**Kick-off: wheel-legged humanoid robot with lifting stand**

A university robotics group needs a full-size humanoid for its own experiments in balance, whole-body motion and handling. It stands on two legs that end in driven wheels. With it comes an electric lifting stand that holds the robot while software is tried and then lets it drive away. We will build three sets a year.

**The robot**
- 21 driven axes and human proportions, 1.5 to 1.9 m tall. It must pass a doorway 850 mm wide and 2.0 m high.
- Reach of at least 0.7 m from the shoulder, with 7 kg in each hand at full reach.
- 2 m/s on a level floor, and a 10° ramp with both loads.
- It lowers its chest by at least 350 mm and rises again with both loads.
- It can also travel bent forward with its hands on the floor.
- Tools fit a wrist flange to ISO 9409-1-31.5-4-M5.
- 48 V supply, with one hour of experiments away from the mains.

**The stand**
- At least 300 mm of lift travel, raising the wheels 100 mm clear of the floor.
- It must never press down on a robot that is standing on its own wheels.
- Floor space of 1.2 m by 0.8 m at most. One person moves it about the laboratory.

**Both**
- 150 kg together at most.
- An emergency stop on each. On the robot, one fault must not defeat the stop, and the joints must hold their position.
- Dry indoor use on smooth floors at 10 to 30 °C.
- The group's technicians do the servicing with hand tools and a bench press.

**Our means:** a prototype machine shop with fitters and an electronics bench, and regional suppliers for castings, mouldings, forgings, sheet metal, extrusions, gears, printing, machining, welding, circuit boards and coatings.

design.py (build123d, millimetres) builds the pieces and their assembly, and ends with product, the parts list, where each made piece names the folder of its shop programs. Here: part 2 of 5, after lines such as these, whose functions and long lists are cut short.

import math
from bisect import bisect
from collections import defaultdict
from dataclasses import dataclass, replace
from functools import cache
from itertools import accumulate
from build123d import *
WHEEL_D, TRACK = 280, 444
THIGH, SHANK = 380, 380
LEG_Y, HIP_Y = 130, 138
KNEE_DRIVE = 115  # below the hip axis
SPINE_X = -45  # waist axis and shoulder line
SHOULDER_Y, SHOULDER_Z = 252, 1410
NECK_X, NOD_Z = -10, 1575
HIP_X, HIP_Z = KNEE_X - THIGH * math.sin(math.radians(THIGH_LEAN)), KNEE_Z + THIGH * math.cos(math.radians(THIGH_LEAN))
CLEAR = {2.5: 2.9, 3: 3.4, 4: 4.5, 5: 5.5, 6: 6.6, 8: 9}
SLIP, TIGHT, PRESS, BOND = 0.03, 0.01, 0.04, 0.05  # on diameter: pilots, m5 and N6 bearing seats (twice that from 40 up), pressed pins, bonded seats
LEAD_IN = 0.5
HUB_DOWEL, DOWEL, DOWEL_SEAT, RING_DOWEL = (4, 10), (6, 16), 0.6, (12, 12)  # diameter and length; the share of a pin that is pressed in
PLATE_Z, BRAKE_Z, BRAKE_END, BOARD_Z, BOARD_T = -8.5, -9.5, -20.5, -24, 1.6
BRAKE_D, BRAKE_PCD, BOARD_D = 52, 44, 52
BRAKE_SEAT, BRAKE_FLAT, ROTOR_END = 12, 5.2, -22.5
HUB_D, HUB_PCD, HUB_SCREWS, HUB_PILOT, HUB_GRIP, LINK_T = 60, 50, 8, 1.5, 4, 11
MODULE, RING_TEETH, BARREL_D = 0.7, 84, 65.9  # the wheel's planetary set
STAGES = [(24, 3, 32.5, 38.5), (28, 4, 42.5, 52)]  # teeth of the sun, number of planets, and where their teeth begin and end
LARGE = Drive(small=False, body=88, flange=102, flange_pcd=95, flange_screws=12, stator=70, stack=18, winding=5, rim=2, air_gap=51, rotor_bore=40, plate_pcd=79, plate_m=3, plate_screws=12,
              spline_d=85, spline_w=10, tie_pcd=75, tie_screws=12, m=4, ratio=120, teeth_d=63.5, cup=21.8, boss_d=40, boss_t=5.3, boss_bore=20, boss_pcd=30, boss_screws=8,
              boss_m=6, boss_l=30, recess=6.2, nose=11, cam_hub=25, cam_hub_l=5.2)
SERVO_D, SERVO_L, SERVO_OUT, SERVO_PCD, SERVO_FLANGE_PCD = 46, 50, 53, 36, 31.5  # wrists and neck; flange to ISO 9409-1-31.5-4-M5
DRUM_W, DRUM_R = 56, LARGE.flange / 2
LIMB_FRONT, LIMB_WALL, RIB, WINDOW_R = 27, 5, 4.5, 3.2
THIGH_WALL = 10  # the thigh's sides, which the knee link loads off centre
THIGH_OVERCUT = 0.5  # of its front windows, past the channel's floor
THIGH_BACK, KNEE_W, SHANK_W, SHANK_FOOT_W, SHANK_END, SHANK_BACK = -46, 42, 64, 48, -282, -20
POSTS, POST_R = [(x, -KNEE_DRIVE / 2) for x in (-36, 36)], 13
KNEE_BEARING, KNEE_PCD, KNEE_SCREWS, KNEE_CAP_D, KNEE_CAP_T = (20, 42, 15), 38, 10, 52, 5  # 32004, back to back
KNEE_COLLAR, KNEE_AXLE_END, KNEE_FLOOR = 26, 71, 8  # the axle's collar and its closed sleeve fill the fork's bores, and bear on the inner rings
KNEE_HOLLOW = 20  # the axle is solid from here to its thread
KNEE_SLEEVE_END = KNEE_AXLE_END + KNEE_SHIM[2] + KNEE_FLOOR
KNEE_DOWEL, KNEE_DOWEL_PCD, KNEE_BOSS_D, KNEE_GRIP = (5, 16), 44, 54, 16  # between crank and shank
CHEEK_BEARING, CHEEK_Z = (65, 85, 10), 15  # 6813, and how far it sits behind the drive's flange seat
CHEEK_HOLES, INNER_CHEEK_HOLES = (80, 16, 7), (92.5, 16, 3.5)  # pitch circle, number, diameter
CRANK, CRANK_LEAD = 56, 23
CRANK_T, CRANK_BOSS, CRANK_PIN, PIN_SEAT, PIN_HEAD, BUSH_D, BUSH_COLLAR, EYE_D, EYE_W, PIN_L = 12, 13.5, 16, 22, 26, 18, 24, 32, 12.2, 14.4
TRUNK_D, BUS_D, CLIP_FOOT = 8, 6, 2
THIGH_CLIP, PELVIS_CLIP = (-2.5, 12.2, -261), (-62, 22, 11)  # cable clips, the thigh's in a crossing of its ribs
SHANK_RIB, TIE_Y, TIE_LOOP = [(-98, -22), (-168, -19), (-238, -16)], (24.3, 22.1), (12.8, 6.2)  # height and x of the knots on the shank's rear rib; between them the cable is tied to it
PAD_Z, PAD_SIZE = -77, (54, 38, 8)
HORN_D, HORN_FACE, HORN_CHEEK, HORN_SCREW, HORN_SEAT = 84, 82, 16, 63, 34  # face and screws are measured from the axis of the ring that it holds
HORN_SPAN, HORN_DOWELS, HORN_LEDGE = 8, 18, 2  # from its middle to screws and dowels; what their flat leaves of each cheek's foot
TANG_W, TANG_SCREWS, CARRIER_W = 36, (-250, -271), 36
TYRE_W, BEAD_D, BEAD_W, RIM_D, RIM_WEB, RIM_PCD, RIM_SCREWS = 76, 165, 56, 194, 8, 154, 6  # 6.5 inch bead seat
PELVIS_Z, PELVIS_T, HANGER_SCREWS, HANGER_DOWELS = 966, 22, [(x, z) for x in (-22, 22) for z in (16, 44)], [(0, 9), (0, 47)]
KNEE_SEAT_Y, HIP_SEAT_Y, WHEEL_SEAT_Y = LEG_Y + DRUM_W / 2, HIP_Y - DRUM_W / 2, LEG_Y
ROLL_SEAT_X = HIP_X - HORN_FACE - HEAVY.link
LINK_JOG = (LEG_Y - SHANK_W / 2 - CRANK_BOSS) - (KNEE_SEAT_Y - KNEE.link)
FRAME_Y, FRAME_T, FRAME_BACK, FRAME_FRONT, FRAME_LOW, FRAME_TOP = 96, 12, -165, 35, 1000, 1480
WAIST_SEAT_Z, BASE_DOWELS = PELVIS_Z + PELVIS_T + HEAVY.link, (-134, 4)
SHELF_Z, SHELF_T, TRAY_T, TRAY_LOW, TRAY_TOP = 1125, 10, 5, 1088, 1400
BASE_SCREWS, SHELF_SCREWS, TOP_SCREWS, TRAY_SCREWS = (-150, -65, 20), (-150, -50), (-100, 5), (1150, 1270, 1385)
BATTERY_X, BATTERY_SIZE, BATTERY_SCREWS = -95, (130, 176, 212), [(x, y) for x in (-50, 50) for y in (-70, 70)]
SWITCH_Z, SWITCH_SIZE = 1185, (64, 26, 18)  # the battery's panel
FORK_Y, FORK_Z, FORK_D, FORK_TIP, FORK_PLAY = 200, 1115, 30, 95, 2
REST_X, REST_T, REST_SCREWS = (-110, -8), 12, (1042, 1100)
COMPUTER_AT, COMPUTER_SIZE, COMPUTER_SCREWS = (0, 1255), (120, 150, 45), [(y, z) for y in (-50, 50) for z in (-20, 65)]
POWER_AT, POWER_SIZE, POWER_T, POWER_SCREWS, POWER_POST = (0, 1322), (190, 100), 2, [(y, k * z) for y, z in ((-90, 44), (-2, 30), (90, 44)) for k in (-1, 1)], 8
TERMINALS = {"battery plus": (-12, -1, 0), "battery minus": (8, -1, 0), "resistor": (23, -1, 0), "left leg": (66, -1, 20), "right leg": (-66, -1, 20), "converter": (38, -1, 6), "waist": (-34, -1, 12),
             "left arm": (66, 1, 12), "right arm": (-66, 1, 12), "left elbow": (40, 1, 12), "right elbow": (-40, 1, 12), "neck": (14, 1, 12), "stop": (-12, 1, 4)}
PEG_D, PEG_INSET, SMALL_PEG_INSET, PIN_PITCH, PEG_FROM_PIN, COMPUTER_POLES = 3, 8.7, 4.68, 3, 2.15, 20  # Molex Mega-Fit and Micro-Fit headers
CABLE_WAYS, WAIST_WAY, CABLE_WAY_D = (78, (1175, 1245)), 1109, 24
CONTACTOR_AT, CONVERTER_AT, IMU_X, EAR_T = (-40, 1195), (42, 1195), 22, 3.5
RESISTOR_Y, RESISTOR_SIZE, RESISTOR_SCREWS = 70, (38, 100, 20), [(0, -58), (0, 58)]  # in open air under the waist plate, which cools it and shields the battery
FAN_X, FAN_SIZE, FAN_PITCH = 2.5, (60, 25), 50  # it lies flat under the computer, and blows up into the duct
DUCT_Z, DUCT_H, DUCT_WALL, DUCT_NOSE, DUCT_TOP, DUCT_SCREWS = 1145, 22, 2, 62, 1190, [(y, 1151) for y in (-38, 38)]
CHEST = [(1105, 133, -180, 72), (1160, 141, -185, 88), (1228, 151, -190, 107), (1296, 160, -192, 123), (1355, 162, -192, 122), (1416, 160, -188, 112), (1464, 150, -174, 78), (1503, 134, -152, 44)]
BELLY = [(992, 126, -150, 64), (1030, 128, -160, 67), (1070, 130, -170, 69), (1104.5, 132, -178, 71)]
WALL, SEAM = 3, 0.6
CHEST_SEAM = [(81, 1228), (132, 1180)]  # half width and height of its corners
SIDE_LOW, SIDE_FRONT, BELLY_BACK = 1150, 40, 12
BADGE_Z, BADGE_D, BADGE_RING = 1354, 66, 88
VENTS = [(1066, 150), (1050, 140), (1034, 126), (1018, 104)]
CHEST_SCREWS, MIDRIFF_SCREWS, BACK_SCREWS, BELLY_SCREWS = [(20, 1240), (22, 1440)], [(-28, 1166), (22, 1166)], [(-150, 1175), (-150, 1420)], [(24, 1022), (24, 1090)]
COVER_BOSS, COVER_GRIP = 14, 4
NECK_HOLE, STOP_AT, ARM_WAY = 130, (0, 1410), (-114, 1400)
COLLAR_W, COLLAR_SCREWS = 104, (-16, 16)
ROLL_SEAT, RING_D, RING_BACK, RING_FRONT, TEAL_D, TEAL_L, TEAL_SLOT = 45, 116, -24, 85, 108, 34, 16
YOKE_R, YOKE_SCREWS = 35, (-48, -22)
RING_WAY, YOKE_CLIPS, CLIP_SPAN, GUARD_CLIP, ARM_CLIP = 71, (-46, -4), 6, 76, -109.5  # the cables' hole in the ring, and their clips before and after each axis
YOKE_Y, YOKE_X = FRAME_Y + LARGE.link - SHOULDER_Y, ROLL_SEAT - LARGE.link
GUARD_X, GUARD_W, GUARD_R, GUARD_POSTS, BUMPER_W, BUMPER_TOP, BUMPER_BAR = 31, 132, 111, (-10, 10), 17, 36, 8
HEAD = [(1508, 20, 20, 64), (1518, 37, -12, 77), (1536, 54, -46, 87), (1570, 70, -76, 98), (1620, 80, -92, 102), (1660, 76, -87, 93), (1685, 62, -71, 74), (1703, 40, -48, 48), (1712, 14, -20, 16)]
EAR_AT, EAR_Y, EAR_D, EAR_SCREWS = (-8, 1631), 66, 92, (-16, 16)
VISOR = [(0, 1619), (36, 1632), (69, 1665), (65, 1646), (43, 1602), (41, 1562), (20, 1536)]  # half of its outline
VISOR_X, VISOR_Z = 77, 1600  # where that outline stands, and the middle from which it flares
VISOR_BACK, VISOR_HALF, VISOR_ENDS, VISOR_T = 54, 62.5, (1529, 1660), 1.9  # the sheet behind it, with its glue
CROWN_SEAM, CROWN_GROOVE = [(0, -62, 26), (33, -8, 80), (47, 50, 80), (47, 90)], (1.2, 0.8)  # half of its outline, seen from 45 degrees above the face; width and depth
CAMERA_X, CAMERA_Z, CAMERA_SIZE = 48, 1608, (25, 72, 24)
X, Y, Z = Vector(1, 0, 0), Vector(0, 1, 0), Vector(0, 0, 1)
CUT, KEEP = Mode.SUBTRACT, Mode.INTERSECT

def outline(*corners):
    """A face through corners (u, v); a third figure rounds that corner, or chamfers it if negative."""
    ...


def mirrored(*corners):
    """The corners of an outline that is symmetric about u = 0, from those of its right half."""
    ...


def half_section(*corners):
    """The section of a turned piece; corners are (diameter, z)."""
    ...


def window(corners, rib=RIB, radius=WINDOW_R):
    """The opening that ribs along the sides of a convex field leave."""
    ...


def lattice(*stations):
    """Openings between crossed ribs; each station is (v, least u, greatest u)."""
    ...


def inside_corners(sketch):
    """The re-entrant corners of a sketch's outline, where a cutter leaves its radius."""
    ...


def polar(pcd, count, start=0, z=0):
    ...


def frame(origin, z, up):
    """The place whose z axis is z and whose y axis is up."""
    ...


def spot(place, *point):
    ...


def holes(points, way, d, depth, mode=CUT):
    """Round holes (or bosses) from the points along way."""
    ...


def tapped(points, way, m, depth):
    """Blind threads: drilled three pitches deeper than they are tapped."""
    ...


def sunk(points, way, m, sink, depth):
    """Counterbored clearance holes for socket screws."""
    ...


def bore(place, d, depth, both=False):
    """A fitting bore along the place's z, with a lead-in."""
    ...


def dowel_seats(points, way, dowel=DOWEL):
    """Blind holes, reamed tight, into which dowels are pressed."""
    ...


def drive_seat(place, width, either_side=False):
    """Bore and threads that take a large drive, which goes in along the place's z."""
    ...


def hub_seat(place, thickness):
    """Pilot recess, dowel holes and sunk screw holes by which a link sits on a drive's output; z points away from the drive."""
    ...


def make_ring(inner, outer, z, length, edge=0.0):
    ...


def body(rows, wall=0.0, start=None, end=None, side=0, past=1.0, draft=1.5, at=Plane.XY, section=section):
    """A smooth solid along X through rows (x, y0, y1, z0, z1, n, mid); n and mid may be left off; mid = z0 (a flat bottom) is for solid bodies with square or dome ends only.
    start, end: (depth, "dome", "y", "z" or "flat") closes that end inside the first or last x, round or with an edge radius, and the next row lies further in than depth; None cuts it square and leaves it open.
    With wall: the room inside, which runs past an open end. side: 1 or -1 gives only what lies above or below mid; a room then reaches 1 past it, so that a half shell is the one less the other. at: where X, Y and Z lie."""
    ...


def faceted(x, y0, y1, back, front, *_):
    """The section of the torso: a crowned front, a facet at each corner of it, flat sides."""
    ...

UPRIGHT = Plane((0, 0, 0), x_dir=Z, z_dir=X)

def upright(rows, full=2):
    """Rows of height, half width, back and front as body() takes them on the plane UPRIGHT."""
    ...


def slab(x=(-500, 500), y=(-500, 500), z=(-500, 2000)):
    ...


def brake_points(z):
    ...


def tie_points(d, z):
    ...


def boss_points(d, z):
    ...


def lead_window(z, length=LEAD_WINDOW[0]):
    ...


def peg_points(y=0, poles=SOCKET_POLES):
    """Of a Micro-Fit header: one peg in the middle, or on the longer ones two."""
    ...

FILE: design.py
def make_rotor(d=LARGE):
    return make_ring(d.rotor_bore, d.air_gap - 1.2, d.stack_z - 2, d.stack + 4)


def make_brake_body():
    """Friction plate, armature and coil, with three distance bushes for the board and a notch for the motor's plug."""
    with BuildPart() as brake:
        revolve(half_section((20, BRAKE_Z), (BRAKE_D, BRAKE_Z), (BRAKE_D, BRAKE_END, -LEAD_IN), (20, BRAKE_END), (20, BRAKE_Z - 4), (37, BRAKE_Z - 4), (37, BRAKE_Z - 1.5), (20, BRAKE_Z - 1.5)), Axis.Z)
        holes(brake_points(BRAKE_END), -Z, 5, BRAKE_END - BOARD_Z, Mode.ADD)
        holes(brake_points(BOARD_Z), Z, 2.7, 15)
        extrude(lead_window(BOARD_Z, 12), 15, dir=Z, mode=CUT)
    return brake.part


def make_brake_disc():
    with BuildPart() as disc:
        revolve(half_section((0, BRAKE_Z - 1.55), (36, BRAKE_Z - 1.55), (36, BRAKE_Z - 3.95), (17, BRAKE_Z - 3.95), (17, BRAKE_Z - 8), (0, BRAKE_Z - 8)), Axis.Z)
        with BuildSketch(Plane.XY.offset(BRAKE_Z)):
            Circle(BRAKE_SEAT / 2)
            split(bisect_by=Plane.YZ.offset(BRAKE_FLAT + 0.02), keep=Keep.BOTTOM)
        extrude(amount=-10, mode=CUT)
    return disc.part


def make_circular_spline(d=LARGE):
    """The teeth are drawn as a smooth face"""
    with BuildPart() as ring:
        add(make_ring(d.teeth_d + 0.1, d.spline_d - 0.02, d.spline_z, d.spline_w, LEAD_IN))
        holes(tie_points(d, d.spline_z), Z, CLEAR[d.m], d.spline_w)
    return ring.part


def make_flexspline(d=LARGE):
    od, inner = d.teeth_d - 0.5, d.teeth_d - 2.3
    with BuildPart() as cup:
        revolve(half_section((d.boss_bore, d.boss_z), (d.boss_d, d.boss_z), (d.boss_d, d.boss_z - 0.4), (od, d.boss_z - 0.4, -2.5), (od, d.spline_z + 1), (inner, d.spline_z + 1), (inner, d.boss_z - 1.2, -2),
                             (d.boss_d, d.boss_z - 1.2), (d.boss_d, d.boss_z - d.boss_t), (d.boss_bore, d.boss_z - d.boss_t)), Axis.Z)
        holes(boss_points(d, d.boss_z), -Z, CLEAR[d.boss_m], d.boss_t)
    return cup.part


def cam_screw(d):
    return Vector(d.nose / 2 - 0.5, 0, d.spline_end + d.cam_hub_l / 2)


def make_wave_generator(d=LARGE):
    """Its hub faces into the cup."""
    od, end = d.teeth_d - 2.5, d.spline_end + d.cam_hub_l
    with BuildPart() as cam:
        revolve(half_section((d.nose, d.spline_z + 1), (od, d.spline_z + 1, -LEAD_IN), (od, d.spline_end, -LEAD_IN), (d.cam_hub, d.spline_end), (d.cam_hub, end), (d.nose, end)), Axis.Z)
        holes([cam_screw(d) - X], X, d.m, d.cam_hub / 2)
    return cam.part


def make_ring_gear():
    """Its barrel reaches over both stages, and its floor keeps the first in place. All gears of the set are drawn at their pitch circles"""
    d, pitch, floor, end = LARGE, MODULE * RING_TEETH, STAGES[0][2] - 0.1, STAGES[1][3] + 0.5
    with BuildPart() as ring:
        revolve(half_section((pitch, floor), (pitch - 6, floor), (pitch - 6, d.spline_z), (d.spline_d - 0.02, d.spline_z, -LEAD_IN), (d.spline_d - 0.02, d.spline_end, -LEAD_IN),
                             (BARREL_D, d.spline_end), (BARREL_D, end, -LEAD_IN), (pitch, end)), Axis.Z)
        holes(tie_points(d, d.spline_z), Z, CLEAR[d.m], d.spline_w)
    return ring.part


def make_sun_gear():
    """The flat in its bore lies on that of the rotor shaft."""
    teeth, _, start, end = STAGES[0]
    with BuildPart() as sun:
        with BuildSketch(Plane.XY.offset(start + 0.5)):
            Circle(MODULE * teeth / 2)
        extrude(amount=end - start)
        with BuildSketch(Plane.XY.offset(start)):
            Circle(LARGE.nose / 2)
            split(bisect_by=Plane.YZ.offset(LARGE.nose / 2 - 0.48), keep=Keep.BOTTOM)
        extrude(amount=10, mode=CUT)
    return sun.part


def planets(teeth, count, start, end):
    """A stage's planets, on pins that reach to their carrier."""
    centres = polar(MODULE * (RING_TEETH + teeth) / 2, count, 0, start)
    holes(centres, Z, MODULE * (RING_TEETH - teeth) / 2 - 0.1, end - start, Mode.ADD)
    holes(centres, Z, 8, end - start + 1, Mode.ADD)


def make_first_carrier():
    """With its planets, and the second stage's sun, which clears the rotor shaft."""
    plate, (teeth, _, start, end) = STAGES[0][3] + 1, STAGES[1]
    with BuildPart() as carrier:
        revolve(half_section((LARGE.nose + 1, plate), (50, plate), (50, start - 0.3), (MODULE * teeth, start - 0.3), (MODULE * teeth, end + 0.8), (LARGE.nose + 1, end + 0.8)), Axis.Z)
        planets(*STAGES[0])
    return carrier.part


CARRIER_T = LARGE.boss_z - STAGES[1][3] - 1


def make_planet_carrier():
    """The second stage's, with its planets."""
    d, low = LARGE, LARGE.boss_z - CARRIER_T
    with BuildPart() as carrier:
        revolve(half_section((0, d.boss_z - 4), (d.boss_bore, d.boss_z - 4), (d.boss_bore, d.boss_z), (d.boss_d, d.boss_z), (d.boss_d, d.boss_z - 1), (54, d.boss_z - 1, -1), (54, low), (0, low)), Axis.Z)
        holes(boss_points(d, d.boss_z), -Z, d.boss_m, CARRIER_T)
        planets(*STAGES[1])
    return carrier.part


def servo_points(z=0):
    return polar(SERVO_PCD, 4, 45, z)


def servo_flange_points(z=0):
    return polar(SERVO_FLANGE_PCD, 4, 45, z)


def make_servo_case():
    with BuildPart() as case:
        revolve(half_section((0, 0), (SERVO_D, 0, -1), (SERVO_D, SERVO_L, -1), (40.2, SERVO_L), (40.2, SERVO_L - 8), (0, SERVO_L - 8)), Axis.Z)
        holes(servo_points(), Z, 3, 8)
    return case.part


def make_servo_output():
    with BuildPart() as flange:
        add(make_ring(0, 40, SERVO_L - 7.9, SERVO_OUT - SERVO_L + 7.9, LEAD_IN))
        holes(servo_flange_points(SERVO_OUT), -Z, 5, 9)
    return flange.part


# ======== Legs. Thigh and shank hang from their upper joint along -z; flat pieces lie on z = 0 with y up

def side_face(y):
    """The place on a limb's side whose z points into the limb."""
    return frame((0, y, 0), -Y if y > 0 else Y, Z)


def crank_face(y):
    """The same on the shank, with its y along the crank."""
    return Rot(0, CRANK_LEAD, 0) * side_face(y)


def knee_points(z=0):
    return polar(KNEE_PCD, KNEE_SCREWS, 0, z)


def knee_dowel_points(z=0):
    """Between the screws, either side of the crank's line."""
    return [p for k in (-1, 1) for p in polar(KNEE_DOWEL_PCD, 2, 90 + k * 360 / KNEE_SCREWS, z)]


def make_thigh():
    front, floor, slim = LIMB_FRONT, LIMB_FRONT - LIMB_WALL, 95 - THIGH
    with BuildPart() as thigh:
        with BuildSketch(Plane.XZ) as side:
            add(outline(*mirrored((DRUM_R - 2, -KNEE_DRIVE), (DRUM_R - 2, POSTS[0][1] + POST_R, POST_R))))
            add(outline((THIGH_BACK, -KNEE_DRIVE - 15), (front, -KNEE_DRIVE - 15), (front, -THIGH), (-front, -THIGH), (-front, slim - 15)))
            with Locations((0, -KNEE_DRIVE)):
                Circle(DRUM_R)
            with Locations((0, -THIGH)):
                Circle(front)
            fillet(inside_corners(side), 14)
            Circle(DRUM_R + 2, mode=CUT)  # room for the hip ring
        extrude(amount=DRUM_W / 2, both=True)
        extrude(Plane.YZ * outline(*mirrored((DRUM_W / 2, 0), (DRUM_W / 2, -172), (KNEE_W / 2, slim), (KNEE_W / 2, -THIGH - 30))), 60, both=True, mode=KEEP)
        extrude(Plane.YZ.offset(floor) * outline(*mirrored((DRUM_W / 2 - THIGH_WALL, -168, 9.5), (KNEE_W / 2 - THIGH_WALL, slim), (KNEE_W / 2 - THIGH_WALL, 28 - THIGH, 9.5))), 90, dir=-X, mode=CUT)
        extrude([Plane.XZ * f for f in lattice((-172, -37, floor), (-232, -30, floor), (-290, -24, floor), (-348, -23, floor))], DRUM_W, both=True, mode=CUT)
        extrude([Plane.YZ.offset(floor - THIGH_OVERCUT) * f for f in lattice((-178, -22, 22), (-234, -18, 18), (-290, -16, 16), (-346, -16, 16))], 12, dir=X, mode=CUT)
        drive_seat(Pos(0, 0, -KNEE_DRIVE) * side_face(DRUM_W / 2), DRUM_W, either_side=True)
        for s in (1, -1):
            tapped([(x, s * DRUM_W / 2, z) for x, z in POSTS], -s * Y, 8, 22.5)
            holes([(x, s * DRUM_W / 2, z) for x, z in POSTS], -s * Y, RING_DOWEL[0] - SLIP, RING_DOWEL[1] / 2 + 0.6)
            bore(Pos(0, 0, -THIGH) * side_face(s * KNEE_W / 2), KNEE_BEARING[1] - 2 * TIGHT, KNEE_BEARING[2])
        holes([(0, -KNEE_W / 2, -THIGH)], Y, KNEE_BEARING[1] - 5, KNEE_W)
        holes([(THIGH_CLIP[0], -DRUM_W / 2, THIGH_CLIP[2])], Y, CLEAR[3], DRUM_W)
    return thigh.part


def make_shank():
    front, floor, gap = LIMB_FRONT, LIMB_FRONT - LIMB_WALL, KNEE_W / 2 + 1
    with BuildPart() as shank:
        with BuildSketch(Plane.XZ):
            add(outline((front, 0), (-front, 0), (-front, -88), (SHANK_BACK, SHANK_END + 45), (SHANK_BACK, SHANK_END), (front, SHANK_END)))
            Circle(front)
        extrude(amount=SHANK_W / 2, both=True)
        extrude(Plane.YZ * outline(*mirrored((SHANK_W / 2, 30), (SHANK_W / 2, -84), (28, -100, 12), (SHANK_FOOT_W / 2, SHANK_END + 45), (SHANK_FOOT_W / 2, SHANK_END))), 60, both=True, mode=KEEP)
        extrude(Plane.YZ.offset(floor) * outline(*mirrored((gap, 30), (gap, -120), (TANG_W / 2, SHANK_END + 45), (TANG_W / 2, SHANK_END - 1))), 60, dir=-X, mode=CUT)
        extrude(Plane.YZ * outline(*mirrored((gap, 30), (gap, -front - 6, 9.5))), 60, both=True, mode=CUT)  # fork for the thigh
        extrude([Plane.XZ * f for f in (*lattice((-32, -23, floor), (-84, -23, floor)), *lattice(*[(*knot, floor) for knot in SHANK_RIB]))], SHANK_W, both=True, mode=CUT)
        extrude([Plane.YZ.offset(floor) * f for f in (*lattice((-38, -22, 22), (-86, -22, 22)), *lattice((-92, -22, 22), (-142, -21, 21), (-190, -19, 19), (-238, -18, 18)))], 12, dir=X, mode=CUT)
        bore(side_face(SHANK_W / 2), KNEE_COLLAR, SHANK_W, both=True)
        holes([spot(crank_face(SHANK_W / 2), p) for p in knee_points()], -Y, 5, SHANK_W)
        holes([spot(crank_face(SHANK_W / 2), p) for p in knee_dowel_points()], -Y, KNEE_DOWEL[0] + SLIP, SHANK_W)
        holes([(0, -SHANK_W / 2, z) for z in TANG_SCREWS], Y, CLEAR[6], SHANK_W)
    return shank.part


def make_thigh_pad():
    with BuildPart() as pad:
        with BuildSketch():
            RectangleRounded(*PAD_SIZE[:2], 3)
        extrude(amount=PAD_SIZE[2])
    return pad.part


def make_knee_axle():
    """The screw in its end draws the sleeve home on a shim, which is picked to preload the bearings with about 1 kN."""
    d, collar, step = KNEE_BEARING[0] - SLIP, KNEE_COLLAR - SLIP, (SHANK_W - KNEE_W) / 2
    with BuildPart() as axle:
        revolve(half_section((0, KNEE_HOLLOW), (12, KNEE_HOLLOW), (12, -KNEE_CAP_T, -1), (KNEE_CAP_D, -KNEE_CAP_T, -1), (KNEE_CAP_D, 0), (collar, 0), (collar, step, -LEAD_IN), (d, step), (d, KNEE_AXLE_END, -0.8), (0, KNEE_AXLE_END)), Axis.Z)
        tapped([(0, 0, KNEE_AXLE_END)], -Z, 8, 19)
        holes(knee_points(), -Z, CLEAR[5], KNEE_CAP_T)
    return axle.part


def make_knee_sleeve():
    """A cup over the axle's end, whose thick floor takes the bearings' thrust."""
    start, floor, od = (SHANK_W + KNEE_W) / 2, KNEE_SLEEVE_END - KNEE_FLOOR, KNEE_COLLAR - SLIP
    with BuildPart() as sleeve:
        revolve(half_section((KNEE_BEARING[0], start, -0.3), (od, start, -LEAD_IN), (od, KNEE_SLEEVE_END, -LEAD_IN), (CLEAR[8], KNEE_SLEEVE_END), (CLEAR[8], floor), (KNEE_BEARING[0], floor)), Axis.Z)
    return sleeve.part


def crank_blank(radius):
    """A hub and the boss of the crank pin, joined by tangents."""
    boss = PIN_SEAT / 2 + 7
    lean = math.asin((radius - boss) / CRANK)
    with BuildSketch() as blank:
        Circle(radius)
        with Locations((0, CRANK)):
            Circle(boss)
        add(outline(*mirrored((radius * math.cos(lean), radius * math.sin(lean)), (boss * math.cos(lean), CRANK + boss * math.sin(lean)))))
    return blank.sketch


def make_drive_crank():
    blank = crank_blank(HUB_D / 2 + 5)
    with BuildPart() as crank:
        extrude(blank, CRANK_T)
        hub_seat(Location(), CRANK_T)
        holes([(0, 0, 0)], Z, 30, CRANK_T)
        bore(Pos(0, CRANK, 0), PIN_SEAT, CRANK_T)
    return crank.part


def make_knee_crank():
    """Four dowels carry the knee's torque into the shank, and ten screws hold the boss down."""
    blank = crank_blank(KNEE_BOSS_D / 2)
    with BuildPart() as crank:
        extrude(blank, CRANK_T)
        holes([(0, 0, 0)], -Z, KNEE_BOSS_D, CRANK_BOSS, Mode.ADD)
        bore(Pos(0, 0, -CRANK_BOSS), KNEE_COLLAR, CRANK_BOSS + CRANK_T)
        sunk(knee_points(CRANK_T), -Z, 5, CRANK_BOSS + CRANK_T - KNEE_GRIP, CRANK_BOSS + CRANK_T)
        dowel_seats(knee_dowel_points(-CRANK_BOSS), Z, KNEE_DOWEL)
        bore(Pos(0, CRANK, 0), PIN_SEAT, CRANK_T)
    return crank.part


def make_crank_pin():
    """Its seat, thicker than its journal, is pressed through the crank from behind; a washer on its end keeps the link on."""
    seat, journal, end = PIN_SEAT + PRESS, CRANK_PIN - SLIP, CRANK_T + PIN_L
    with BuildPart() as pin:
        revolve(half_section((0, -2.5), (PIN_HEAD, -2.5, -LEAD_IN), (PIN_HEAD, 0), (seat, 0), (seat, CRANK_T, -LEAD_IN), (journal, CRANK_T), (journal, end, -LEAD_IN), (0, end)), Axis.Z)
        tapped([(0, 0, end)], -Z, 8, 12)
    return pin.part


def make_link_bush():
    with BuildPart() as bush:
        revolve(half_section((CRANK_PIN, -1), (BUSH_COLLAR, -1), (BUSH_COLLAR, 0), (BUSH_D + SLIP, 0), (BUSH_D + SLIP, 6, -0.3), (CRANK_PIN, 6)), Axis.Z)
    return bush.part


def make_knee_link():
    """Its upper eye lies on z = 0 and its lower eye LINK_JOG behind it."""
    length, half, bend = THIGH - KNEE_DRIVE, EYE_D / 2, -CRANK - HUB_D / 2 - 5  # straight until it has passed the hub of the drive crank
    with BuildPart() as link:
        with BuildSketch(Plane.XY.offset(EYE_W)):
            SlotCenterPoint((0, -length / 2), (0, 0), 2 * half)
        extrude(amount=-EYE_W - LINK_JOG)
        extrude(Plane.YZ * outline((20, 0), (bend, 0, 40), (28 - length, -LINK_JOG), (-length - 20, -LINK_JOG), (-length - 20, EYE_W - LINK_JOG), (20 - length, EYE_W - LINK_JOG, 40), (bend - 12, EYE_W), (20, EYE_W)), 20, both=True, mode=KEEP)
        knots = [((-1) ** k * (half - 6), -16 - 26 * k) for k in range(10)]
        extrude([window(field, 4) for field in zip(knots, knots[1:], knots[2:])], 50, both=True, mode=CUT)
        holes([(0, 0, -50), (0, -length, -50)], Z, BUSH_D, 100)
    return link.part


def make_hip_cheek(radius=DRUM_R - 3, post=HIP_SEAT_Y + LARGE.link - KNEE_SEAT_Y, outer=True):
    """Carries the thigh on two dowelled posts: the outer one sits on the drive's output, the inner one on a bearing."""
    with BuildPart() as cheek:
        with BuildSketch() as plate:
            Circle(radius)
            add(outline(*mirrored((POSTS[1][0] + POST_R - 2, 0), (POSTS[1][0] + POST_R - 2, POSTS[0][1]))))
            with Locations(*POSTS):
                Circle(POST_R)
            fillet(inside_corners(plate), 10)
        extrude(amount=LINK_T)
        holes(POSTS, -Z, 2 * POST_R, post, Mode.ADD)
        sunk([(*p, LINK_T) for p in POSTS], -Z, 8, LINK_T - HUB_GRIP, LINK_T + post)
        holes([(*p, -post) for p in POSTS], Z, RING_DOWEL[0] + SLIP, RING_DOWEL[1] / 2 + 0.6)
        pcd, count, d = CHEEK_HOLES if outer else INNER_CHEEK_HOLES
        holes(polar(pcd, count, 180 / count, LINK_T), -Z, d, LINK_T if outer else HUB_GRIP)
        if outer:
            hub_seat(Location(), LINK_T)
            holes([(0, 0, 0)], Z, 38, LINK_T)
        else:
            bore(Location(), CHEEK_BEARING[1] - 2 * TIGHT, CHEEK_BEARING[2])
            holes([(0, 0, 0)], Z, CHEEK_BEARING[1] - 5, LINK_T)
    return cheek.part


def make_inner_cheek():
    return make_hip_cheek(DRUM_R - 1, LEG_Y - DRUM_W / 2 - HIP_SEAT_Y + CHEEK_Z, outer=False)


def make_hip_ring():
    """Holds the pitch drive; its tail, along y, sits in the horn of the roll drive."""
    with BuildPart() as ring:
        with BuildSketch() as face:
            Circle(DRUM_R)
            add(outline(*mirrored((24, 0), (24, HORN_FACE - LINK_T, -1))))
            fillet(inside_corners(face), 10)
        extrude(amount=DRUM_W)
        drive_seat(Location(), DRUM_W)
        for z, way in ((0, Z), (DRUM_W, -Z)):
            tapped([(x, HORN_SCREW, z) for x in (-HORN_SPAN, HORN_SPAN)], way, 6, 12)
            dowel_seats([(x, HORN_SCREW, z) for x in (-HORN_DOWELS, HORN_DOWELS)], way)
    return ring.part


def horn_points(side, span=HORN_SPAN, across=HORN_SEAT):
    return [Vector(x, side * across, HORN_FACE - HORN_SCREW) for x in (-span, span)]


def horn_blank():
    top = LINK_T + HORN_CHEEK
    return half_section((30, HUB_PILOT), (HUB_D, HUB_PILOT), (HUB_D, 0, -LEAD_IN), (HORN_D, 0, -2), (HORN_D, top, -1), (30, top))


def make_horn():
    """Joins a drive's output to the tail of the next ring, at hip and shoulder; four dowels carry that ring's torque."""
    with BuildPart() as horn:
        revolve(horn_blank(), Axis.Z)
        add(slab(y=(-DRUM_W / 2 - 0.02, DRUM_W / 2 + 0.02), z=(LINK_T, 50)), mode=CUT)
        hub_seat(Location(), LINK_T)
        for s in (1, -1):
            holes(horn_points(s), -s * Y, CLEAR[6], 8)
            holes(horn_points(s, HORN_DOWELS), -s * Y, DOWEL[0] + SLIP, 8)
            add(slab(y=sorted((s * HORN_SEAT, s * HORN_D)), z=(LINK_T + HORN_LEDGE, 50)), mode=CUT)
    return horn.part


def make_hip_hanger():
    """Holds the roll drive under the pelvis."""
    top = PELVIS_Z - HIP_Z
    with BuildPart() as hanger:
        with BuildSketch() as face:
            Circle(DRUM_R)
            add(outline(*mirrored((36, 0), (36, top))))
            fillet(inside_corners(face), 12)
        extrude(amount=DRUM_W)
        drive_seat(Location(), DRUM_W)
        tapped([(x, top, z) for x, z in HANGER_SCREWS], -Y, 8, 16)
        dowel_seats([(x, top, z) for x, z in HANGER_DOWELS], -Y)
    return hanger.part


def hanger_points(side, z, pattern=HANGER_SCREWS):
    return [Vector(ROLL_SEAT_X - SPINE_X + along, side * HIP_Y + across, z) for across, along in pattern]


def make_pelvis():
    back, edge = ROLL_SEAT_X - SPINE_X, HIP_Y + 42
    half = [(0, 62), (70, 62, 30), (110, 80, 20), (edge, 80, 24), (edge, back, 10), (HIP_Y - 42, back, 10), (52, -62, 20), (0, -62)]
    fields = [[(42, 52), (42, -46), (100, 4)], [(52, 56), (104, 10), (112, 72)], [(110, 8), (edge - 6, 8), (edge - 6, 72), (118, 72)], [(110, 2), (edge - 6, 2), (edge - 6, -74), (104, -74)], [(104, 0), (52, -46), (98, -120)]]
    with BuildPart() as pelvis:
        extrude(outline(*[(c[1], c[0], *c[2:]) for c in mirrored(*half) if c[0]]), PELVIS_T)
        extrude([window([(x, s * y) for y, x in field], 4, 7.5) for field in fields for s in (1, -1)], PELVIS_T, mode=CUT)
        hub_seat(frame((0, 0, PELVIS_T), -Z, Y), PELVIS_T)
        holes([(0, 0, 0)], Z, 30, PELVIS_T)
        sunk([p for s in (1, -1) for p in hanger_points(s, PELVIS_T)], -Z, 8, PELVIS_T - 11, PELVIS_T)
        holes([p for s in (1, -1) for p in hanger_points(s, 0, HANGER_DOWELS)], Z, DOWEL[0] + SLIP, DOWEL[1] / 2)
        holes([(PELVIS_CLIP[0], s * PELVIS_CLIP[1], PELVIS_CLIP[2]) for s in (1, -1)], X, CLEAR[3], 8)
    return pelvis.part


def make_cable_clip(d):
    """Its stem goes into a hole below z = 0, and the cable runs along y; the stem's barbs are drawn smooth"""
    with BuildPart() as clip:
        add(slab(x=(-3.5, 3.5), y=(-3, 3), z=(0, 1.5)))
        holes([(0, -3, CLIP_FOOT + d / 2)], Y, d + 2.4, 6, Mode.ADD)
        holes([(0, -3, CLIP_FOOT + d / 2)], Y, d, 6)
        holes([(0, 0, 0)], -Z, CLEAR[3] + 0.05, 4.5, Mode.ADD)
    return clip.part


def tie_places(s):
    """On the front of the rear rib of a shank's outer wall."""
    knots = [Vector(x, 0, z) for z, x in SHANK_RIB]
    return [Location(Plane((a + b) / 2 + Y * s * y, x_dir=Y.cross(a - b), z_dir=a - b)) * Pos(RIB / 2, 0, 0) for a, b, y in zip(knots, knots[1:], TIE_Y)]


def make_cable_tie():
    """Drawn tight round a rib, which lies behind x = 0."""
    length, half = TIE_LOOP[0], TIE_LOOP[1] / 2
    loop = lambda t: outline((t, -half - t, t), (t, half + t, t), (-length - t, half + t, half + t - 0.1), (-length - t, -half - t, half + t - 0.1))
    with BuildPart() as tie:
        extrude(loop(1), 1.8, both=True)
        add(slab(x=(-length - 4, -length), y=(-2.5, 2.5), z=(-2.5, 2.5)))  # its head
        extrude(loop(0), 3, both=True, mode=CUT)
    return tie.part


def make_wheel_carrier():
    """Holds the wheel drive; its tang lies in the foot of the shank."""
    foot, top, half = SHANK + SHANK_END, SHANK + SHANK_END + 43, LIMB_FRONT - LIMB_WALL
    with BuildPart() as carrier:
        with BuildSketch() as face:
            Circle(DRUM_R)
            add(outline(*mirrored((half, 0), (half, top))))
            fillet(inside_corners(face), 14)
        extrude(amount=CARRIER_W, both=True)
        extrude(Plane.YZ * outline((-60, 0), (DRUM_R + 12, 0, 9.5), (DRUM_R + 26, -TANG_W / 2), (top, -TANG_W / 2), (top, TANG_W / 2), (foot, TANG_W / 2), (foot, SHANK_FOOT_W / 2),
                                   (DRUM_R + 14, CARRIER_W), (-60, CARRIER_W)), 60, both=True, mode=KEEP)
        drive_seat(Location(), CARRIER_W)
        for s in (1, -1):
            tapped([(0, SHANK + z, s * TANG_W / 2) for z in TANG_SCREWS], -s * Z, 6, 12)
    return carrier.part


def rim_faces():
    """The inner and the outer bead face, from the face that sits on the drive."""
    middle = TRACK / 2 - WHEEL_SEAT_Y - LARGE.link
    return middle - BEAD_W / 2, middle + BEAD_W / 2


def make_rim():
    inner, outer = rim_faces()
    with BuildPart() as rim:
        revolve(half_section((30, 0), (136, 0), (143, -6), (143, inner), (BEAD_D, inner, -1), (BEAD_D, outer), (RIM_D, outer, -1), (RIM_D, outer + 4, -1), (BEAD_D + 4, outer + 4), (BEAD_D - 8, outer - 3),
                             (BEAD_D - 12, RIM_WEB + 5), (138, RIM_WEB), (30, RIM_WEB)), Axis.Z)
        hub_seat(Location(), RIM_WEB)
        holes(polar(104, 2 * RIM_SCREWS, 15), Z, 20, RIM_WEB)
        tapped(polar(RIM_PCD, RIM_SCREWS, 0, inner), Z, 5, 11)
    return rim.part


def make_rim_ring():
    inner = rim_faces()[0]
    with BuildPart() as ring:
        revolve(half_section((143, inner), (RIM_D, inner), (RIM_D, inner - 4), (143, inner - 4)), Axis.Z)
        holes(polar(RIM_PCD, RIM_SCREWS, 0, inner), -Z, CLEAR[5], 4)
    return ring.part


def make_tyre():
    """Filled with foam, so that it has no valve; its beads are tight on the rim, and squeezed by the rim ring."""
    bead, side, seat = BEAD_W / 2 + 0.5, TYRE_W / 2, BEAD_D - 1
    with BuildPart() as tyre:
        revolve(half_section((seat, -bead), (RIM_D + 1, -bead), (RIM_D + 22, -side, 12), (WHEEL_D, -side, 28), (WHEEL_D, side, 28), (RIM_D + 22, side, 12), (RIM_D + 1, bead), (seat, bead)), Axis.Z)
        with Locations(*[Rot(0, 0, 15 * k + 3.75 * s) * Pos(WHEEL_D / 2 - 2.5, 0, 20 * s) * Rot(0, -21 * s, 0) * Rot(25 * s, 0, 0) for k in range(24) for s in (1, -1)]):
            Box(7, 3, 30, mode=CUT)
    return tyre.part

# ======== Torso. Side plates lie in (x, height), the cross plates in (x, y) from z = 0; the covers are drawn where they stand

def make_side_plate():
    back, front = FRAME_BACK, FRAME_FRONT
    fields = [[(-156, 1146), (26, 1180), (26, 1232), (-65, 1245)], [(-156, 1186), (-156, 1330), (-72, 1250)], [(22, 1252), (22, 1345), (-58, 1255)], [(-148, 1342), (12, 1348), (-65, 1262)],
              [(-98, 1083), (-20, 1083), (-20, 1120), (-98, 1120)], [(-98, 1008), (-20, 1008), (-20, 1061), (-98, 1061)]]
    with BuildPart() as plate:
        with BuildSketch():
            add(outline((-125, FRAME_LOW, 10), (front, FRAME_LOW, 10), (front, 1455), (15, FRAME_TOP), (-125, FRAME_TOP), (back, 1435, 10), (back, 1050, 10)))
            add([window(f, 10, 6) for f in fields], mode=CUT)
        extrude(amount=FRAME_T)
        drive_seat(Pos(SPINE_X, SHOULDER_Z), FRAME_T, either_side=True)
        holes([*[(x, WAIST_SEAT_Z - FRAME_T / 2) for x in BASE_SCREWS], *[(x, FRAME_TOP - FRAME_T / 2) for x in TOP_SCREWS], *[(x, z) for x in REST_X for z in REST_SCREWS]], Z, CLEAR[6], FRAME_T)
        holes([(x, SHELF_Z + SHELF_T / 2) for x in SHELF_SCREWS], Z, CLEAR[5], FRAME_T)
        holes([(x, WAIST_SEAT_Z - FRAME_T / 2) for x in BASE_DOWELS], Z, DOWEL[0] + SLIP, FRAME_T)
        holes([ARM_WAY], Z, CABLE_WAY_D, FRAME_T)
        holes([*CHEST_SCREWS, *MIDRIFF_SCREWS, *BACK_SCREWS, *BELLY_SCREWS], Z, 4, FRAME_T)
        tapped([(front, z, FRAME_T / 2) for z in TRAY_SCREWS], -X, 4, 9)
        tapped([(SPINE_X + x, FRAME_TOP, FRAME_T / 2) for x in COLLAR_SCREWS], -Y, 4, 9)
    return plate.part


def cross_plate(back, front, thickness, screws, m):
    """A plate between the side plates, with their threads in its edges."""
    extrude(outline((back, -FRAME_Y), (front, -FRAME_Y), (front, FRAME_Y), (back, FRAME_Y)), thickness)
    for s in (1, -1):
        tapped([(x, s * FRAME_Y, thickness / 2) for x in screws], -s * Y, m, 2 * m + 3)


def make_waist_plate():
    with BuildPart() as plate:
        cross_plate(FRAME_BACK, FRAME_FRONT, FRAME_T, BASE_SCREWS, 6)
        for s in (1, -1):
            dowel_seats([(x, s * FRAME_Y, FRAME_T / 2) for x in BASE_DOWELS], -s * Y)
        drive_seat(frame((SPINE_X, 0, FRAME_T), -Z, Y), FRAME_T)
        extrude(outline((-152, -66, 10), (-108, -66, 10), (-108, 66, 10), (-152, 66, 10)), FRAME_T, mode=CUT)
        holes([(IMU_X, y) for y in (-22, 22)], Z, 3, FRAME_T)
        holes([(SPINE_X + x, RESISTOR_Y) for _, x in RESISTOR_SCREWS], Z, 4, FRAME_T)
    return plate.part


def make_battery_shelf():
    with BuildPart() as plate:
        cross_plate(FRAME_BACK, BATTERY_X + BATTERY_SIZE[0] / 2, SHELF_T, SHELF_SCREWS, 5)
        extrude(outline((-135, -58, 12), (-55, -58, 12), (-55, 58, 12), (-135, 58, 12)), SHELF_T, mode=CUT)
        holes([(BATTERY_X + x, y) for x, y in BATTERY_SCREWS], Z, CLEAR[5], SHELF_T)
    return plate.part


def make_neck_plate():
    with BuildPart() as plate:
        cross_plate(TOP_SCREWS[0] - 12, TOP_SCREWS[1] + 12, FRAME_T, TOP_SCREWS, 6)
        extrude(outline((-88, -70, 12), (-40, -70, 12), (-40, 70, 12), (-88, 70, 12)), FRAME_T, mode=CUT)
        holes([p + X * NECK_X for p in servo_points()], Z, CLEAR[3], FRAME_T)
        holes([(NECK_X, 0)], Z, CABLE_WAY_D, FRAME_T)  # for the plugs of the yaw actuator
    return plate.part


def around(centre, offsets):
    return [(centre[0] + u, centre[1] + v) for u, v in offsets]


FAN_SCREWS = [(u * FAN_PITCH / 2, v * FAN_PITCH / 2) for u in (-1, 1) for v in (-1, 1)]
UNIT_SCREWS = [(0, -30), (0, 30)]
TRAY_WAYS = [(s * CABLE_WAYS[0], z) for s in (1, -1) for z in CABLE_WAYS[1]] + [(0, WAIST_WAY)]


def make_tray():
    """Carries the electrics across the front of the frame; it lies in (y, height)."""
    edge = FRAME_Y + FRAME_T
    with BuildPart() as tray:
        extrude(outline(*mirrored((36, TRAY_LOW, 4), (36, 1110, 10), (edge, 1138, 4), (edge, TRAY_TOP, 4))), TRAY_T)
        with BuildSketch():
            with Locations((0, DUCT_Z + DUCT_H / 2)):
                RectangleRounded(FAN_SIZE[0] + 2, DUCT_H + 2, 2)  # for the duct
        extrude(amount=TRAY_T, mode=CUT)
        holes(TRAY_WAYS, Z, CABLE_WAY_D, TRAY_T)
        holes([(s * (FRAME_Y + FRAME_T / 2), z) for s in (1, -1) for z in TRAY_SCREWS], Z, CLEAR[4], TRAY_T)
        holes(around(COMPUTER_AT, COMPUTER_SCREWS), Z, CLEAR[4], TRAY_T)
        holes([*around(POWER_AT, POWER_SCREWS), *DUCT_SCREWS], Z, 3, TRAY_T)
        holes([p for at in (CONTACTOR_AT, CONVERTER_AT) for p in around(at, UNIT_SCREWS)], Z, 4, TRAY_T)
    return tray.part


def make_duct():
    """Parts the fan's air: up between battery and computer, and through the tray to contactor, converter and power board. It leaves by the neck and the vents in the back."""
    half, wall, high, face = FAN_SIZE[0] / 2, DUCT_WALL, DUCT_Z + DUCT_H, FRAME_FRONT + TRAY_T
    back, throat, screws = FAN_X - half, FRAME_FRONT - COMPUTER_SIZE[2] - 1, [(FAN_X + x, y, DUCT_Z) for x, y in FAN_SCREWS]
    with BuildPart() as duct:
        extrude(Plane.XZ * outline((back, DUCT_Z), (DUCT_NOSE, DUCT_Z, 14), (DUCT_NOSE, high), (throat, high, 4), (throat, DUCT_TOP), (back, DUCT_TOP)), half, both=True)
        add(slab(x=(FRAME_FRONT - 5, FRAME_FRONT), y=(DUCT_SCREWS[0][0] - 6, DUCT_SCREWS[1][0] + 6), z=(DUCT_Z, DUCT_SCREWS[0][1] + 6)))
        extrude(Plane.XZ * outline((back + wall, DUCT_Z + wall), (DUCT_NOSE - wall, DUCT_Z + wall, 14 - wall), (DUCT_NOSE - wall, high + 1), (face, high + 1), (face, high - wall),
                                   (throat - wall, high - wall, 4 + wall), (throat - wall, DUCT_TOP + 1), (back + wall, DUCT_TOP + 1)), half - wall, both=True, mode=CUT)
        holes(screws, Z, 9, 9, Mode.ADD)
        holes([(FAN_X, 0, DUCT_Z)], Z, 2 * (half - wall) - 1, wall)
        holes(screws, Z, 4, 6)  # heat-set inserts
        holes(screws, Z, CLEAR[3], 9)
        holes([(FRAME_FRONT, *p) for p in DUCT_SCREWS], -X, CLEAR[3], 5)
    return duct.part


def make_rest_bracket():
    """Its eye hangs on a fork bar of the stand, with play for rolling off; it lies in (y, height)."""
    foot, low, top = FRAME_Y + FRAME_T, REST_SCREWS[0] - 12, REST_SCREWS[1] + 12
    eye = FORK_Y, FORK_Z - FORK_PLAY + 0.05
    with BuildPart() as bracket:
        with BuildSketch() as face:
            add(outline((foot, low), (foot + 14, low), (FORK_Y + 6, FORK_Z - 21), (FORK_Y, top), (foot, top)))
            with Locations(eye):
                Circle(FORK_D / 2 + FORK_PLAY + 5.5)
            fillet(inside_corners(face), 6)
            add(window([(foot + 16, low + 8), (FORK_Y - 16, top - 16), (foot + 16, top - 5)], 8, 5), mode=CUT)
            with Locations(eye):
                Circle(FORK_D / 2 + FORK_PLAY, mode=CUT)
        extrude(amount=REST_T)
        tapped([(foot, z, REST_T / 2) for z in REST_SCREWS], X, 6, 14)
    return bracket.part


def make_power_board():
    end, side = (size / 2 - SMALL_PEG_INSET for size in POWER_SIZE)
    with BuildPart() as board:
        with BuildSketch():
            Rectangle(*POWER_SIZE)
        extrude(amount=POWER_T)
        holes(POWER_SCREWS, Z, 3.2, POWER_T)
        holes([(along + x, y) for along, edge, poles in TERMINALS.values() if poles for x, y in peg_points(edge * side, poles)], Z, PEG_D, POWER_T)
        holes([(TERMINALS["resistor"][0], PEG_INSET - POWER_SIZE[1] / 2), (-end, 0), *[(y, x) for x, y in peg_points(end, COMPUTER_POLES)]], Z, PEG_D, POWER_T)
    return board.part


def make_unit(size, screws=(), m=0, ears=0):
    """The case of a bought unit on z = 0, with threads in its base or with two ears."""
    with BuildPart() as unit:
        with BuildSketch():
            RectangleRounded(*size[:2], 3)
        extrude(amount=size[2])
        if ears:
            with BuildSketch():
                SlotCenterPoint((0, 0), screws[1], 12)
            extrude(amount=ears)
        holes(screws, Z, CLEAR[m] if ears else m, ears or 10)
    return unit.part


def make_battery():
    """Its rear panel has the on button and the keyed charging socket."""
    back, middle = -BATTERY_SIZE[0] / 2, SWITCH_Z - SHELF_Z - SHELF_T
    with BuildPart() as pack:
        add(make_unit(BATTERY_SIZE, BATTERY_SCREWS, 5))
        with BuildSketch(Plane.YZ.offset(back)):
            with Locations((0, middle)):
                RectangleRounded(*SWITCH_SIZE[:2], 4)
        extrude(amount=-SWITCH_SIZE[2])
        holes([(back - SWITCH_SIZE[2], 16, middle)], -X, 16, 2, Mode.ADD)
        holes([(back - SWITCH_SIZE[2], -16, middle)], X, 16, 10)
    return pack.part


def make_fan():
    with BuildPart() as fan:
        with BuildSketch():
            RectangleRounded(FAN_SIZE[0], FAN_SIZE[0], 4)
            Circle(28, mode=CUT)
            Circle(13)
            with PolarLocations(20, 7):
                Rectangle(18, 3, rotation=25)
        extrude(amount=FAN_SIZE[1])
        holes(FAN_SCREWS, Z, CLEAR[3], FAN_SIZE[1])
    return fan.part


def make_cable_bush(d, length):
    """Lines a hole of that diameter."""
    with BuildPart() as bush:
        revolve(half_section((d - 3, 1.2, 0.5), (d + 3, 1.2, 0.5), (d + 3, 0), (d + 0.6, 0), (d + 0.6, -length, -0.6), (d - 3, -length, 0.5)), Axis.Z)
    return bush.part


def make_post():
    """Hexagon standoff M3, male and female."""
    with BuildPart() as post:
        with BuildSketch():
            RegularPolygon(2.75, 6, major_radius=False)
        extrude(amount=POWER_POST)
        holes([(0, 0, 0)], -Z, 3, 5, Mode.ADD)
        holes([(0, 0, POWER_POST)], -Z, 3, 6)
    return post.part


def make_stop_button():
    with BuildPart() as button:
        revolve(half_section((0, -45), (21, -45), (21, -13), (22, -13), (22, 0), (29.5, 0), (29.5, 11), (20, 11), (20, 20), (40, 22), (40, 36, 5), (0, 39)), Axis.Z)
    return button.part


@cache
def chest_body(wall=0.0):
    return body(upright(CHEST), wall, end=(14, "flat"), at=UPRIGHT, section=faceted)


@cache
def belly_body(wall=0.0):
    return body(upright(BELLY), wall, start=(10, "flat"), at=UPRIGHT, section=faceted)


def cover_bosses(screws, skin):
    """Bosses from a cover's wall to the side plates, for screws sunk from outside."""
    foot = FRAME_Y + FRAME_T
    for s in (1, -1):
        for x, z in screws:
            add(Solid.make_cylinder(COVER_BOSS / 2, 80, Plane((x, s * foot, z), z_dir=s * Y)) & skin)
        holes([(x, s * foot, z) for x, z in screws], s * Y, CLEAR[4], 10)
        holes([(x, s * (foot + COVER_GRIP), z) for x, z in screws], s * Y, 8.5, 80)


def below_seam(shift):
    return Solid.extrude(Plane.YZ.offset(SPINE_X - 10) * outline(*mirrored(*[(y, z + shift) for y, z in CHEST_SEAM], (200, CHEST_SEAM[1][1] + shift), (200, 1000))), X * 250)


def chest_openings():
    """For neck, collars and shoulder drives."""
    holes([(NECK_X, 0, FRAME_TOP - 4)], Z, NECK_HOLE, 50)
    add(slab(x=(SPINE_X - 27, SPINE_X + 27), y=(-114, 114), z=(FRAME_TOP, 1600)), mode=CUT)
    holes([(SPINE_X, -200, SHOULDER_Z)], Y, LARGE.body + 8, 400)


def badge_x():
    return CHEST[4][3] - 4


def make_chest_cover():
    with BuildPart() as cover:
        add(chest_body() - chest_body(WALL))
        add(slab(x=(SPINE_X + SEAM / 2, 300)), mode=KEEP)
        add(below_seam(SEAM / 2), mode=CUT)
        chest_openings()
        cover_bosses(CHEST_SCREWS, chest_body(WALL / 2))
        add(Solid.make_cylinder(BADGE_RING / 2 + WALL, 30, Plane((badge_x() - 9, 0, BADGE_Z), z_dir=X)) & chest_body(WALL / 2))
        holes([(badge_x() - 4, 0, BADGE_Z)], X, BADGE_RING, 20)
    return cover.part


def make_badge():
    with BuildPart() as badge:
        revolve(half_section((0, 0), (BADGE_D, 0), (BADGE_D, 6, 2), (0, 6)), Axis.Z)
    return badge.part


def make_midriff_cover():
    with BuildPart() as cover:
        add(chest_body() - chest_body(WALL))
        add(slab(x=(SPINE_X + SEAM / 2, 300)), mode=KEEP)
        add(below_seam(-SEAM / 2), mode=KEEP)
        extrude(Plane.XZ * outline((-100, 1000), (SIDE_FRONT, 1000), (SIDE_FRONT, SIDE_LOW, 14), (-100, SIDE_LOW)), 200, both=True, mode=CUT)
        cover_bosses(MIDRIFF_SCREWS, chest_body(WALL / 2))
    return cover.part


def stop_x():
    return CHEST[5][2] + 4


def make_back_cover():
    """Vents, stop button and the window for the battery's panel."""
    with BuildPart() as cover:
        add(chest_body() - chest_body(WALL))
        add(slab(x=(-300, SPINE_X - SEAM / 2), z=(SIDE_LOW, 1600)), mode=KEEP)
        chest_openings()
        cover_bosses(BACK_SCREWS, chest_body(WALL / 2))
        holes([(ARM_WAY[0], -200, ARM_WAY[1])], Y, CABLE_WAY_D, 400)
        add(Solid.make_cylinder(29, 30, Plane((stop_x() + WALL, *STOP_AT), z_dir=-X)) & chest_body(WALL / 2))
        holes([(stop_x(), *STOP_AT)], -X, 52, 20)
        holes([(stop_x() - 1, *STOP_AT)], X, 22.3, 10)
        holes([(stop_x() + WALL, *STOP_AT)], X, 40, 10)
        with BuildSketch(Plane.YZ.offset(FRAME_BACK)):
            with Locations(*[(0, 1220 + 20 * k) for k in range(6)]):
                SlotOverall(150, 7)
            with Locations((0, SWITCH_Z)):
                RectangleRounded(SWITCH_SIZE[0] + 4, SWITCH_SIZE[1] + 4, 6)
        extrude(amount=-50, mode=CUT)
    return cover.part


def make_belly_cover():
    with BuildPart() as cover:
        add(belly_body() - belly_body(WALL))
        add(slab(x=(BELLY_BACK, 300)), mode=KEEP)
        cover_bosses(BELLY_SCREWS, belly_body(WALL / 2))
        with BuildSketch(Plane.YZ.offset(FRAME_FRONT + 10)):
            for z, width in VENTS:
                with Locations((0, z)):
                    SlotOverall(width, 7)
        extrude(amount=50, mode=CUT)
    return cover.part


def make_collar():
    """Open guard from the neck to the shoulder; it stands on the side plate, with y outward."""
    half = COLLAR_W / 2
    with BuildPart() as collar:
        extrude(Plane.YZ * outline((-28, 28), (40, 34), (88, 36), (88, 43, 2), (40, 43, 60), (-28, 34, 2)), half, both=True)
        extrude(outline(*mirrored((half - 16, -28, 8), (half, 30, 20), (half, 88, 6))), 60, mode=KEEP)
        knots = [[(-40, 12), (0, 12), (-22, 48)], [(0, 12), (40, 12), (22, 48)], [(0, 14), (22, 48), (-22, 48)], [(-48, 22), (-24, 50), (-48, 84)], [(48, 22), (24, 50), (48, 84)],
                 [(-22, 50), (0, 84), (-46, 84)], [(22, 50), (0, 84), (46, 84)], [(-21, 50), (21, 50), (0, 83)]]
        extrude([window(k, 7, 2) for k in knots], 60, mode=CUT)
        extrude(outline(*mirrored((25, -8, 4), (25, 8, 4))), 33)
        holes([(x, 0, 0) for x in COLLAR_SCREWS], Z, CLEAR[4], 10)
        holes([(x, 0, COVER_GRIP) for x in COLLAR_SCREWS], Z, 8.5, 50)
    return collar.part


# ======== Head

@cache
def helmet(wall=0.0):
    return body(upright(HEAD, 2.2), wall, start=(2, "flat"), end=(2, "flat"), draft=0, at=UPRIGHT)


def head_body(wall=0.0):
    """The helmet, with a flat under each ear cap."""
    return helmet(wall) & slab(y=(wall - EAR_Y, EAR_Y - wall))


def visor_field():
    """The opening in the face; it flares toward the front, so that its edge is blunt."""
    ends = [Plane.YZ.offset(VISOR_X + ahead) * outline(*mirrored(*[(k * y, VISOR_Z + k * (z - VISOR_Z), 3 * k) for y, z in VISOR])) for ahead, k in ((-35, 0.8), (35, 1.2))]
    return Solid.make_loft([end.outer_wire() for end in ends], ruled=True)


def head_half(front):
    add(head_body() - head_body(WALL))
    add(slab(x=(EAR_AT[0] + SEAM / 2, 200) if front else (-200, EAR_AT[0] - SEAM / 2)), mode=KEEP)
    extrude(Plane.XY.offset(1490) * outline((-70, -38, 30), (57, -38, 30), (57, 38, 30), (-70, 38, 30)), 80, mode=CUT)  # for the neck
    holes([(EAR_AT[0] + x, -100, EAR_AT[1]) for x in EAR_SCREWS], Y, CLEAR[3], 200)
    holes([(EAR_AT[0], -100, EAR_AT[1])], Y, 9, 200)


def crown_seam():
    """The groove that runs round the brow vent and back over the crown."""
    slant, (width, depth) = Plane((0, 0, HEAD[4][0]), x_dir=Y, z_dir=X + Z), CROWN_GROOVE
    outer, inner = (outline(*mirrored(*[(max(y - k * width, 0), v + k * 2 * width * (not y), *r) for y, v, *r in CROWN_SEAM])) for k in (0, 1))
    return Solid.extrude(slant.offset(30) * (outer - inner).faces()[0], slant.z_dir * 90) - helmet(depth)


def make_face_shell():
    with BuildPart() as face:
        head_half(front=True)
        add(crown_seam(), mode=CUT)
        add(visor_field(), mode=CUT)
        extrude(Plane.YZ.offset(30) * outline(*mirrored((13, 1672, 3), (24, 1696, 3))), 100, dir=X, mode=CUT)  # brow vent
    return face.part


def make_skull():
    with BuildPart() as skull:
        head_half(front=False)
    return skull.part


def make_visor():
    """Clear smoked sheet, bonded behind the opening; the camera looks through it."""
    with BuildPart() as visor:
        add(helmet(WALL + BOND) - helmet(WALL + VISOR_T))
        add(slab(x=(VISOR_BACK, 200), y=(-VISOR_HALF, VISOR_HALF), z=VISOR_ENDS), mode=KEEP)
    return visor.part


def make_ear_cap():
    with BuildPart() as cap:
        revolve(half_section((0, -WALL), (8.4, -WALL), (8.4, 5), (48, 5), (48, 0), (EAR_D, 0), (EAR_D, 4, 2), (66, 11, 10), (58, 12), (57, 10), (52, 10), (51, 13), (0, 15)), Axis.Z)
        sunk([(0, 0, 15)], -Z, 3, 15 - 6, 20)
    return cap.part


def make_neck_bracket():
    """Stands on the yaw actuator and holds the nod actuator."""
    high = NOD_Z - FRAME_TOP - SERVO_OUT
    with BuildPart() as bracket:
        extrude(outline((-22, -22, 20), (22, -22, 20), (22, SERVO_L / 2 + 6), (-22, SERVO_L / 2 + 6)), 8)
        extrude(Plane.XZ.offset(-SERVO_L / 2) * outline(*mirrored((22, 0), (22, high + 22, 20))), 6, dir=Y)
        holes(servo_flange_points(), Z, CLEAR[5], 8)
        holes([(p.X, SERVO_L / 2, high + p.Y) for p in servo_points()], Y, CLEAR[3], 6)
    return bracket.part


CAMERA_SCREWS = [(-22.5, 0), (22.5, 0)]


def make_head_frame():
    """Hangs on the nod actuator, and carries camera and shells."""
    flange, inside = SERVO_L / 2 - SERVO_OUT, EAR_Y - WALL
    with BuildPart() as beam:
        add(slab(x=(EAR_AT[0] - 23, EAR_AT[0] + 23), y=(-inside, inside), z=(EAR_AT[1] - 7, EAR_AT[1] + 7)))
        extrude(Plane.XZ.offset(-flange) * outline((NECK_X - 21, NOD_Z - 21, 20), (NECK_X + 21, NOD_Z - 21, 20), (NECK_X + 21, EAR_AT[1]), (NECK_X - 21, EAR_AT[1])), 8, dir=-Y)
        extrude(Plane.XZ * outline((0, EAR_AT[1] - 7), (CAMERA_X - 4, EAR_AT[1] - 7, 3), (CAMERA_X - 4, CAMERA_Z - 9), (CAMERA_X, CAMERA_Z - 9), (CAMERA_X, EAR_AT[1] - 1, 5), (0, EAR_AT[1] - 1)), 28, both=True)
        holes([(NECK_X + p.X, flange, NOD_Z + p.Y) for p in servo_flange_points()], -Y, CLEAR[5], 8)
        holes([(CAMERA_X, y, CAMERA_Z) for y, _ in CAMERA_SCREWS], -X, CLEAR[3], 4)
        for s in (1, -1):
            holes([(EAR_AT[0] + x, s * inside, EAR_AT[1]) for x in (*EAR_SCREWS, 0)], -s * Y, 4, 6)  # heat-set inserts
            holes([(EAR_AT[0] + x, s * inside, EAR_AT[1]) for x in (*EAR_SCREWS, 0)], -s * Y, CLEAR[3], 10)
    return beam.part


# ======== Arms. Shoulder pieces and upper arm have the shoulder centre as origin, with y outward

def make_shoulder_yoke():
    foot, back = YOKE_Y, YOKE_X - LINK_T
    with BuildPart() as yoke:
        extrude(Plane.XY.offset(-YOKE_R) * outline((back, foot, 8), (YOKE_R, foot), (YOKE_R, foot + LINK_T), (YOKE_X, foot + LINK_T, 9.5), (YOKE_X, YOKE_R), (back, YOKE_R)), 2 * YOKE_R)
        extrude(Plane.XZ * outline((back, -YOKE_R), (YOKE_R, -YOKE_R, YOKE_R), (YOKE_R, YOKE_R, YOKE_R), (back, YOKE_R)), 100, both=True, mode=KEEP)
        extrude(Plane.YZ * outline((foot, -YOKE_R), (YOKE_R, -YOKE_R, YOKE_R), (YOKE_R, YOKE_R, YOKE_R), (foot, YOKE_R)), 100, both=True, mode=KEEP)
        hub_seat(frame((0, foot, 0), Y, Z), LINK_T)
        hub_seat(frame((YOKE_X, 0, 0), -X, Z), LINK_T)
        holes([(back, y, z) for y in YOKE_CLIPS for z in (-CLIP_SPAN, CLIP_SPAN)], X, CLEAR[3], 6)
        for s in (1, -1):
            tapped([(back + LINK_T / 2, y, s * YOKE_R) for y in YOKE_SCREWS], -s * Z, 4, 9)
    return yoke.part


def make_shoulder_ring():
    """Holds the roll drive, whose axis is x; its tail sits in the horn of the twist drive."""
    seat = frame((ROLL_SEAT, 0, 0), -X, Z)
    with BuildPart() as ring:
        with BuildSketch(Plane.YZ.offset(RING_BACK)) as face:
            Circle(RING_D / 2)
            add(outline(*mirrored((DRUM_W / 2, 0), (DRUM_W / 2, LINK_T - HORN_FACE, -1))))
            fillet(inside_corners(face), 9.5)
        extrude(amount=-2 * RING_BACK)
        holes([(RING_BACK, 0, 0)], X, RING_D, RING_FRONT - RING_BACK, Mode.ADD)
        bore(frame((RING_FRONT, 0, 0), -X, Z), TEAL_D + 0.4, RING_FRONT - ROLL_SEAT)
        drive_seat(seat, ROLL_SEAT - RING_BACK)
        holes([(RING_WAY, 0, 0)], Z, CABLE_WAY_D, RING_D)
        for s in (1, -1):
            tapped([(x, s * DRUM_W / 2, -HORN_SCREW) for x in (-HORN_SPAN, HORN_SPAN)], -s * Y, 6, 12)
            dowel_seats([(x, s * DRUM_W / 2, -HORN_SCREW) for x in (-HORN_DOWELS, HORN_DOWELS)], -s * Y)
            tapped([(GUARD_X + x, s * RING_D / 2, 0) for x in GUARD_POSTS], -s * Y, 4, 7)
    return ring.part
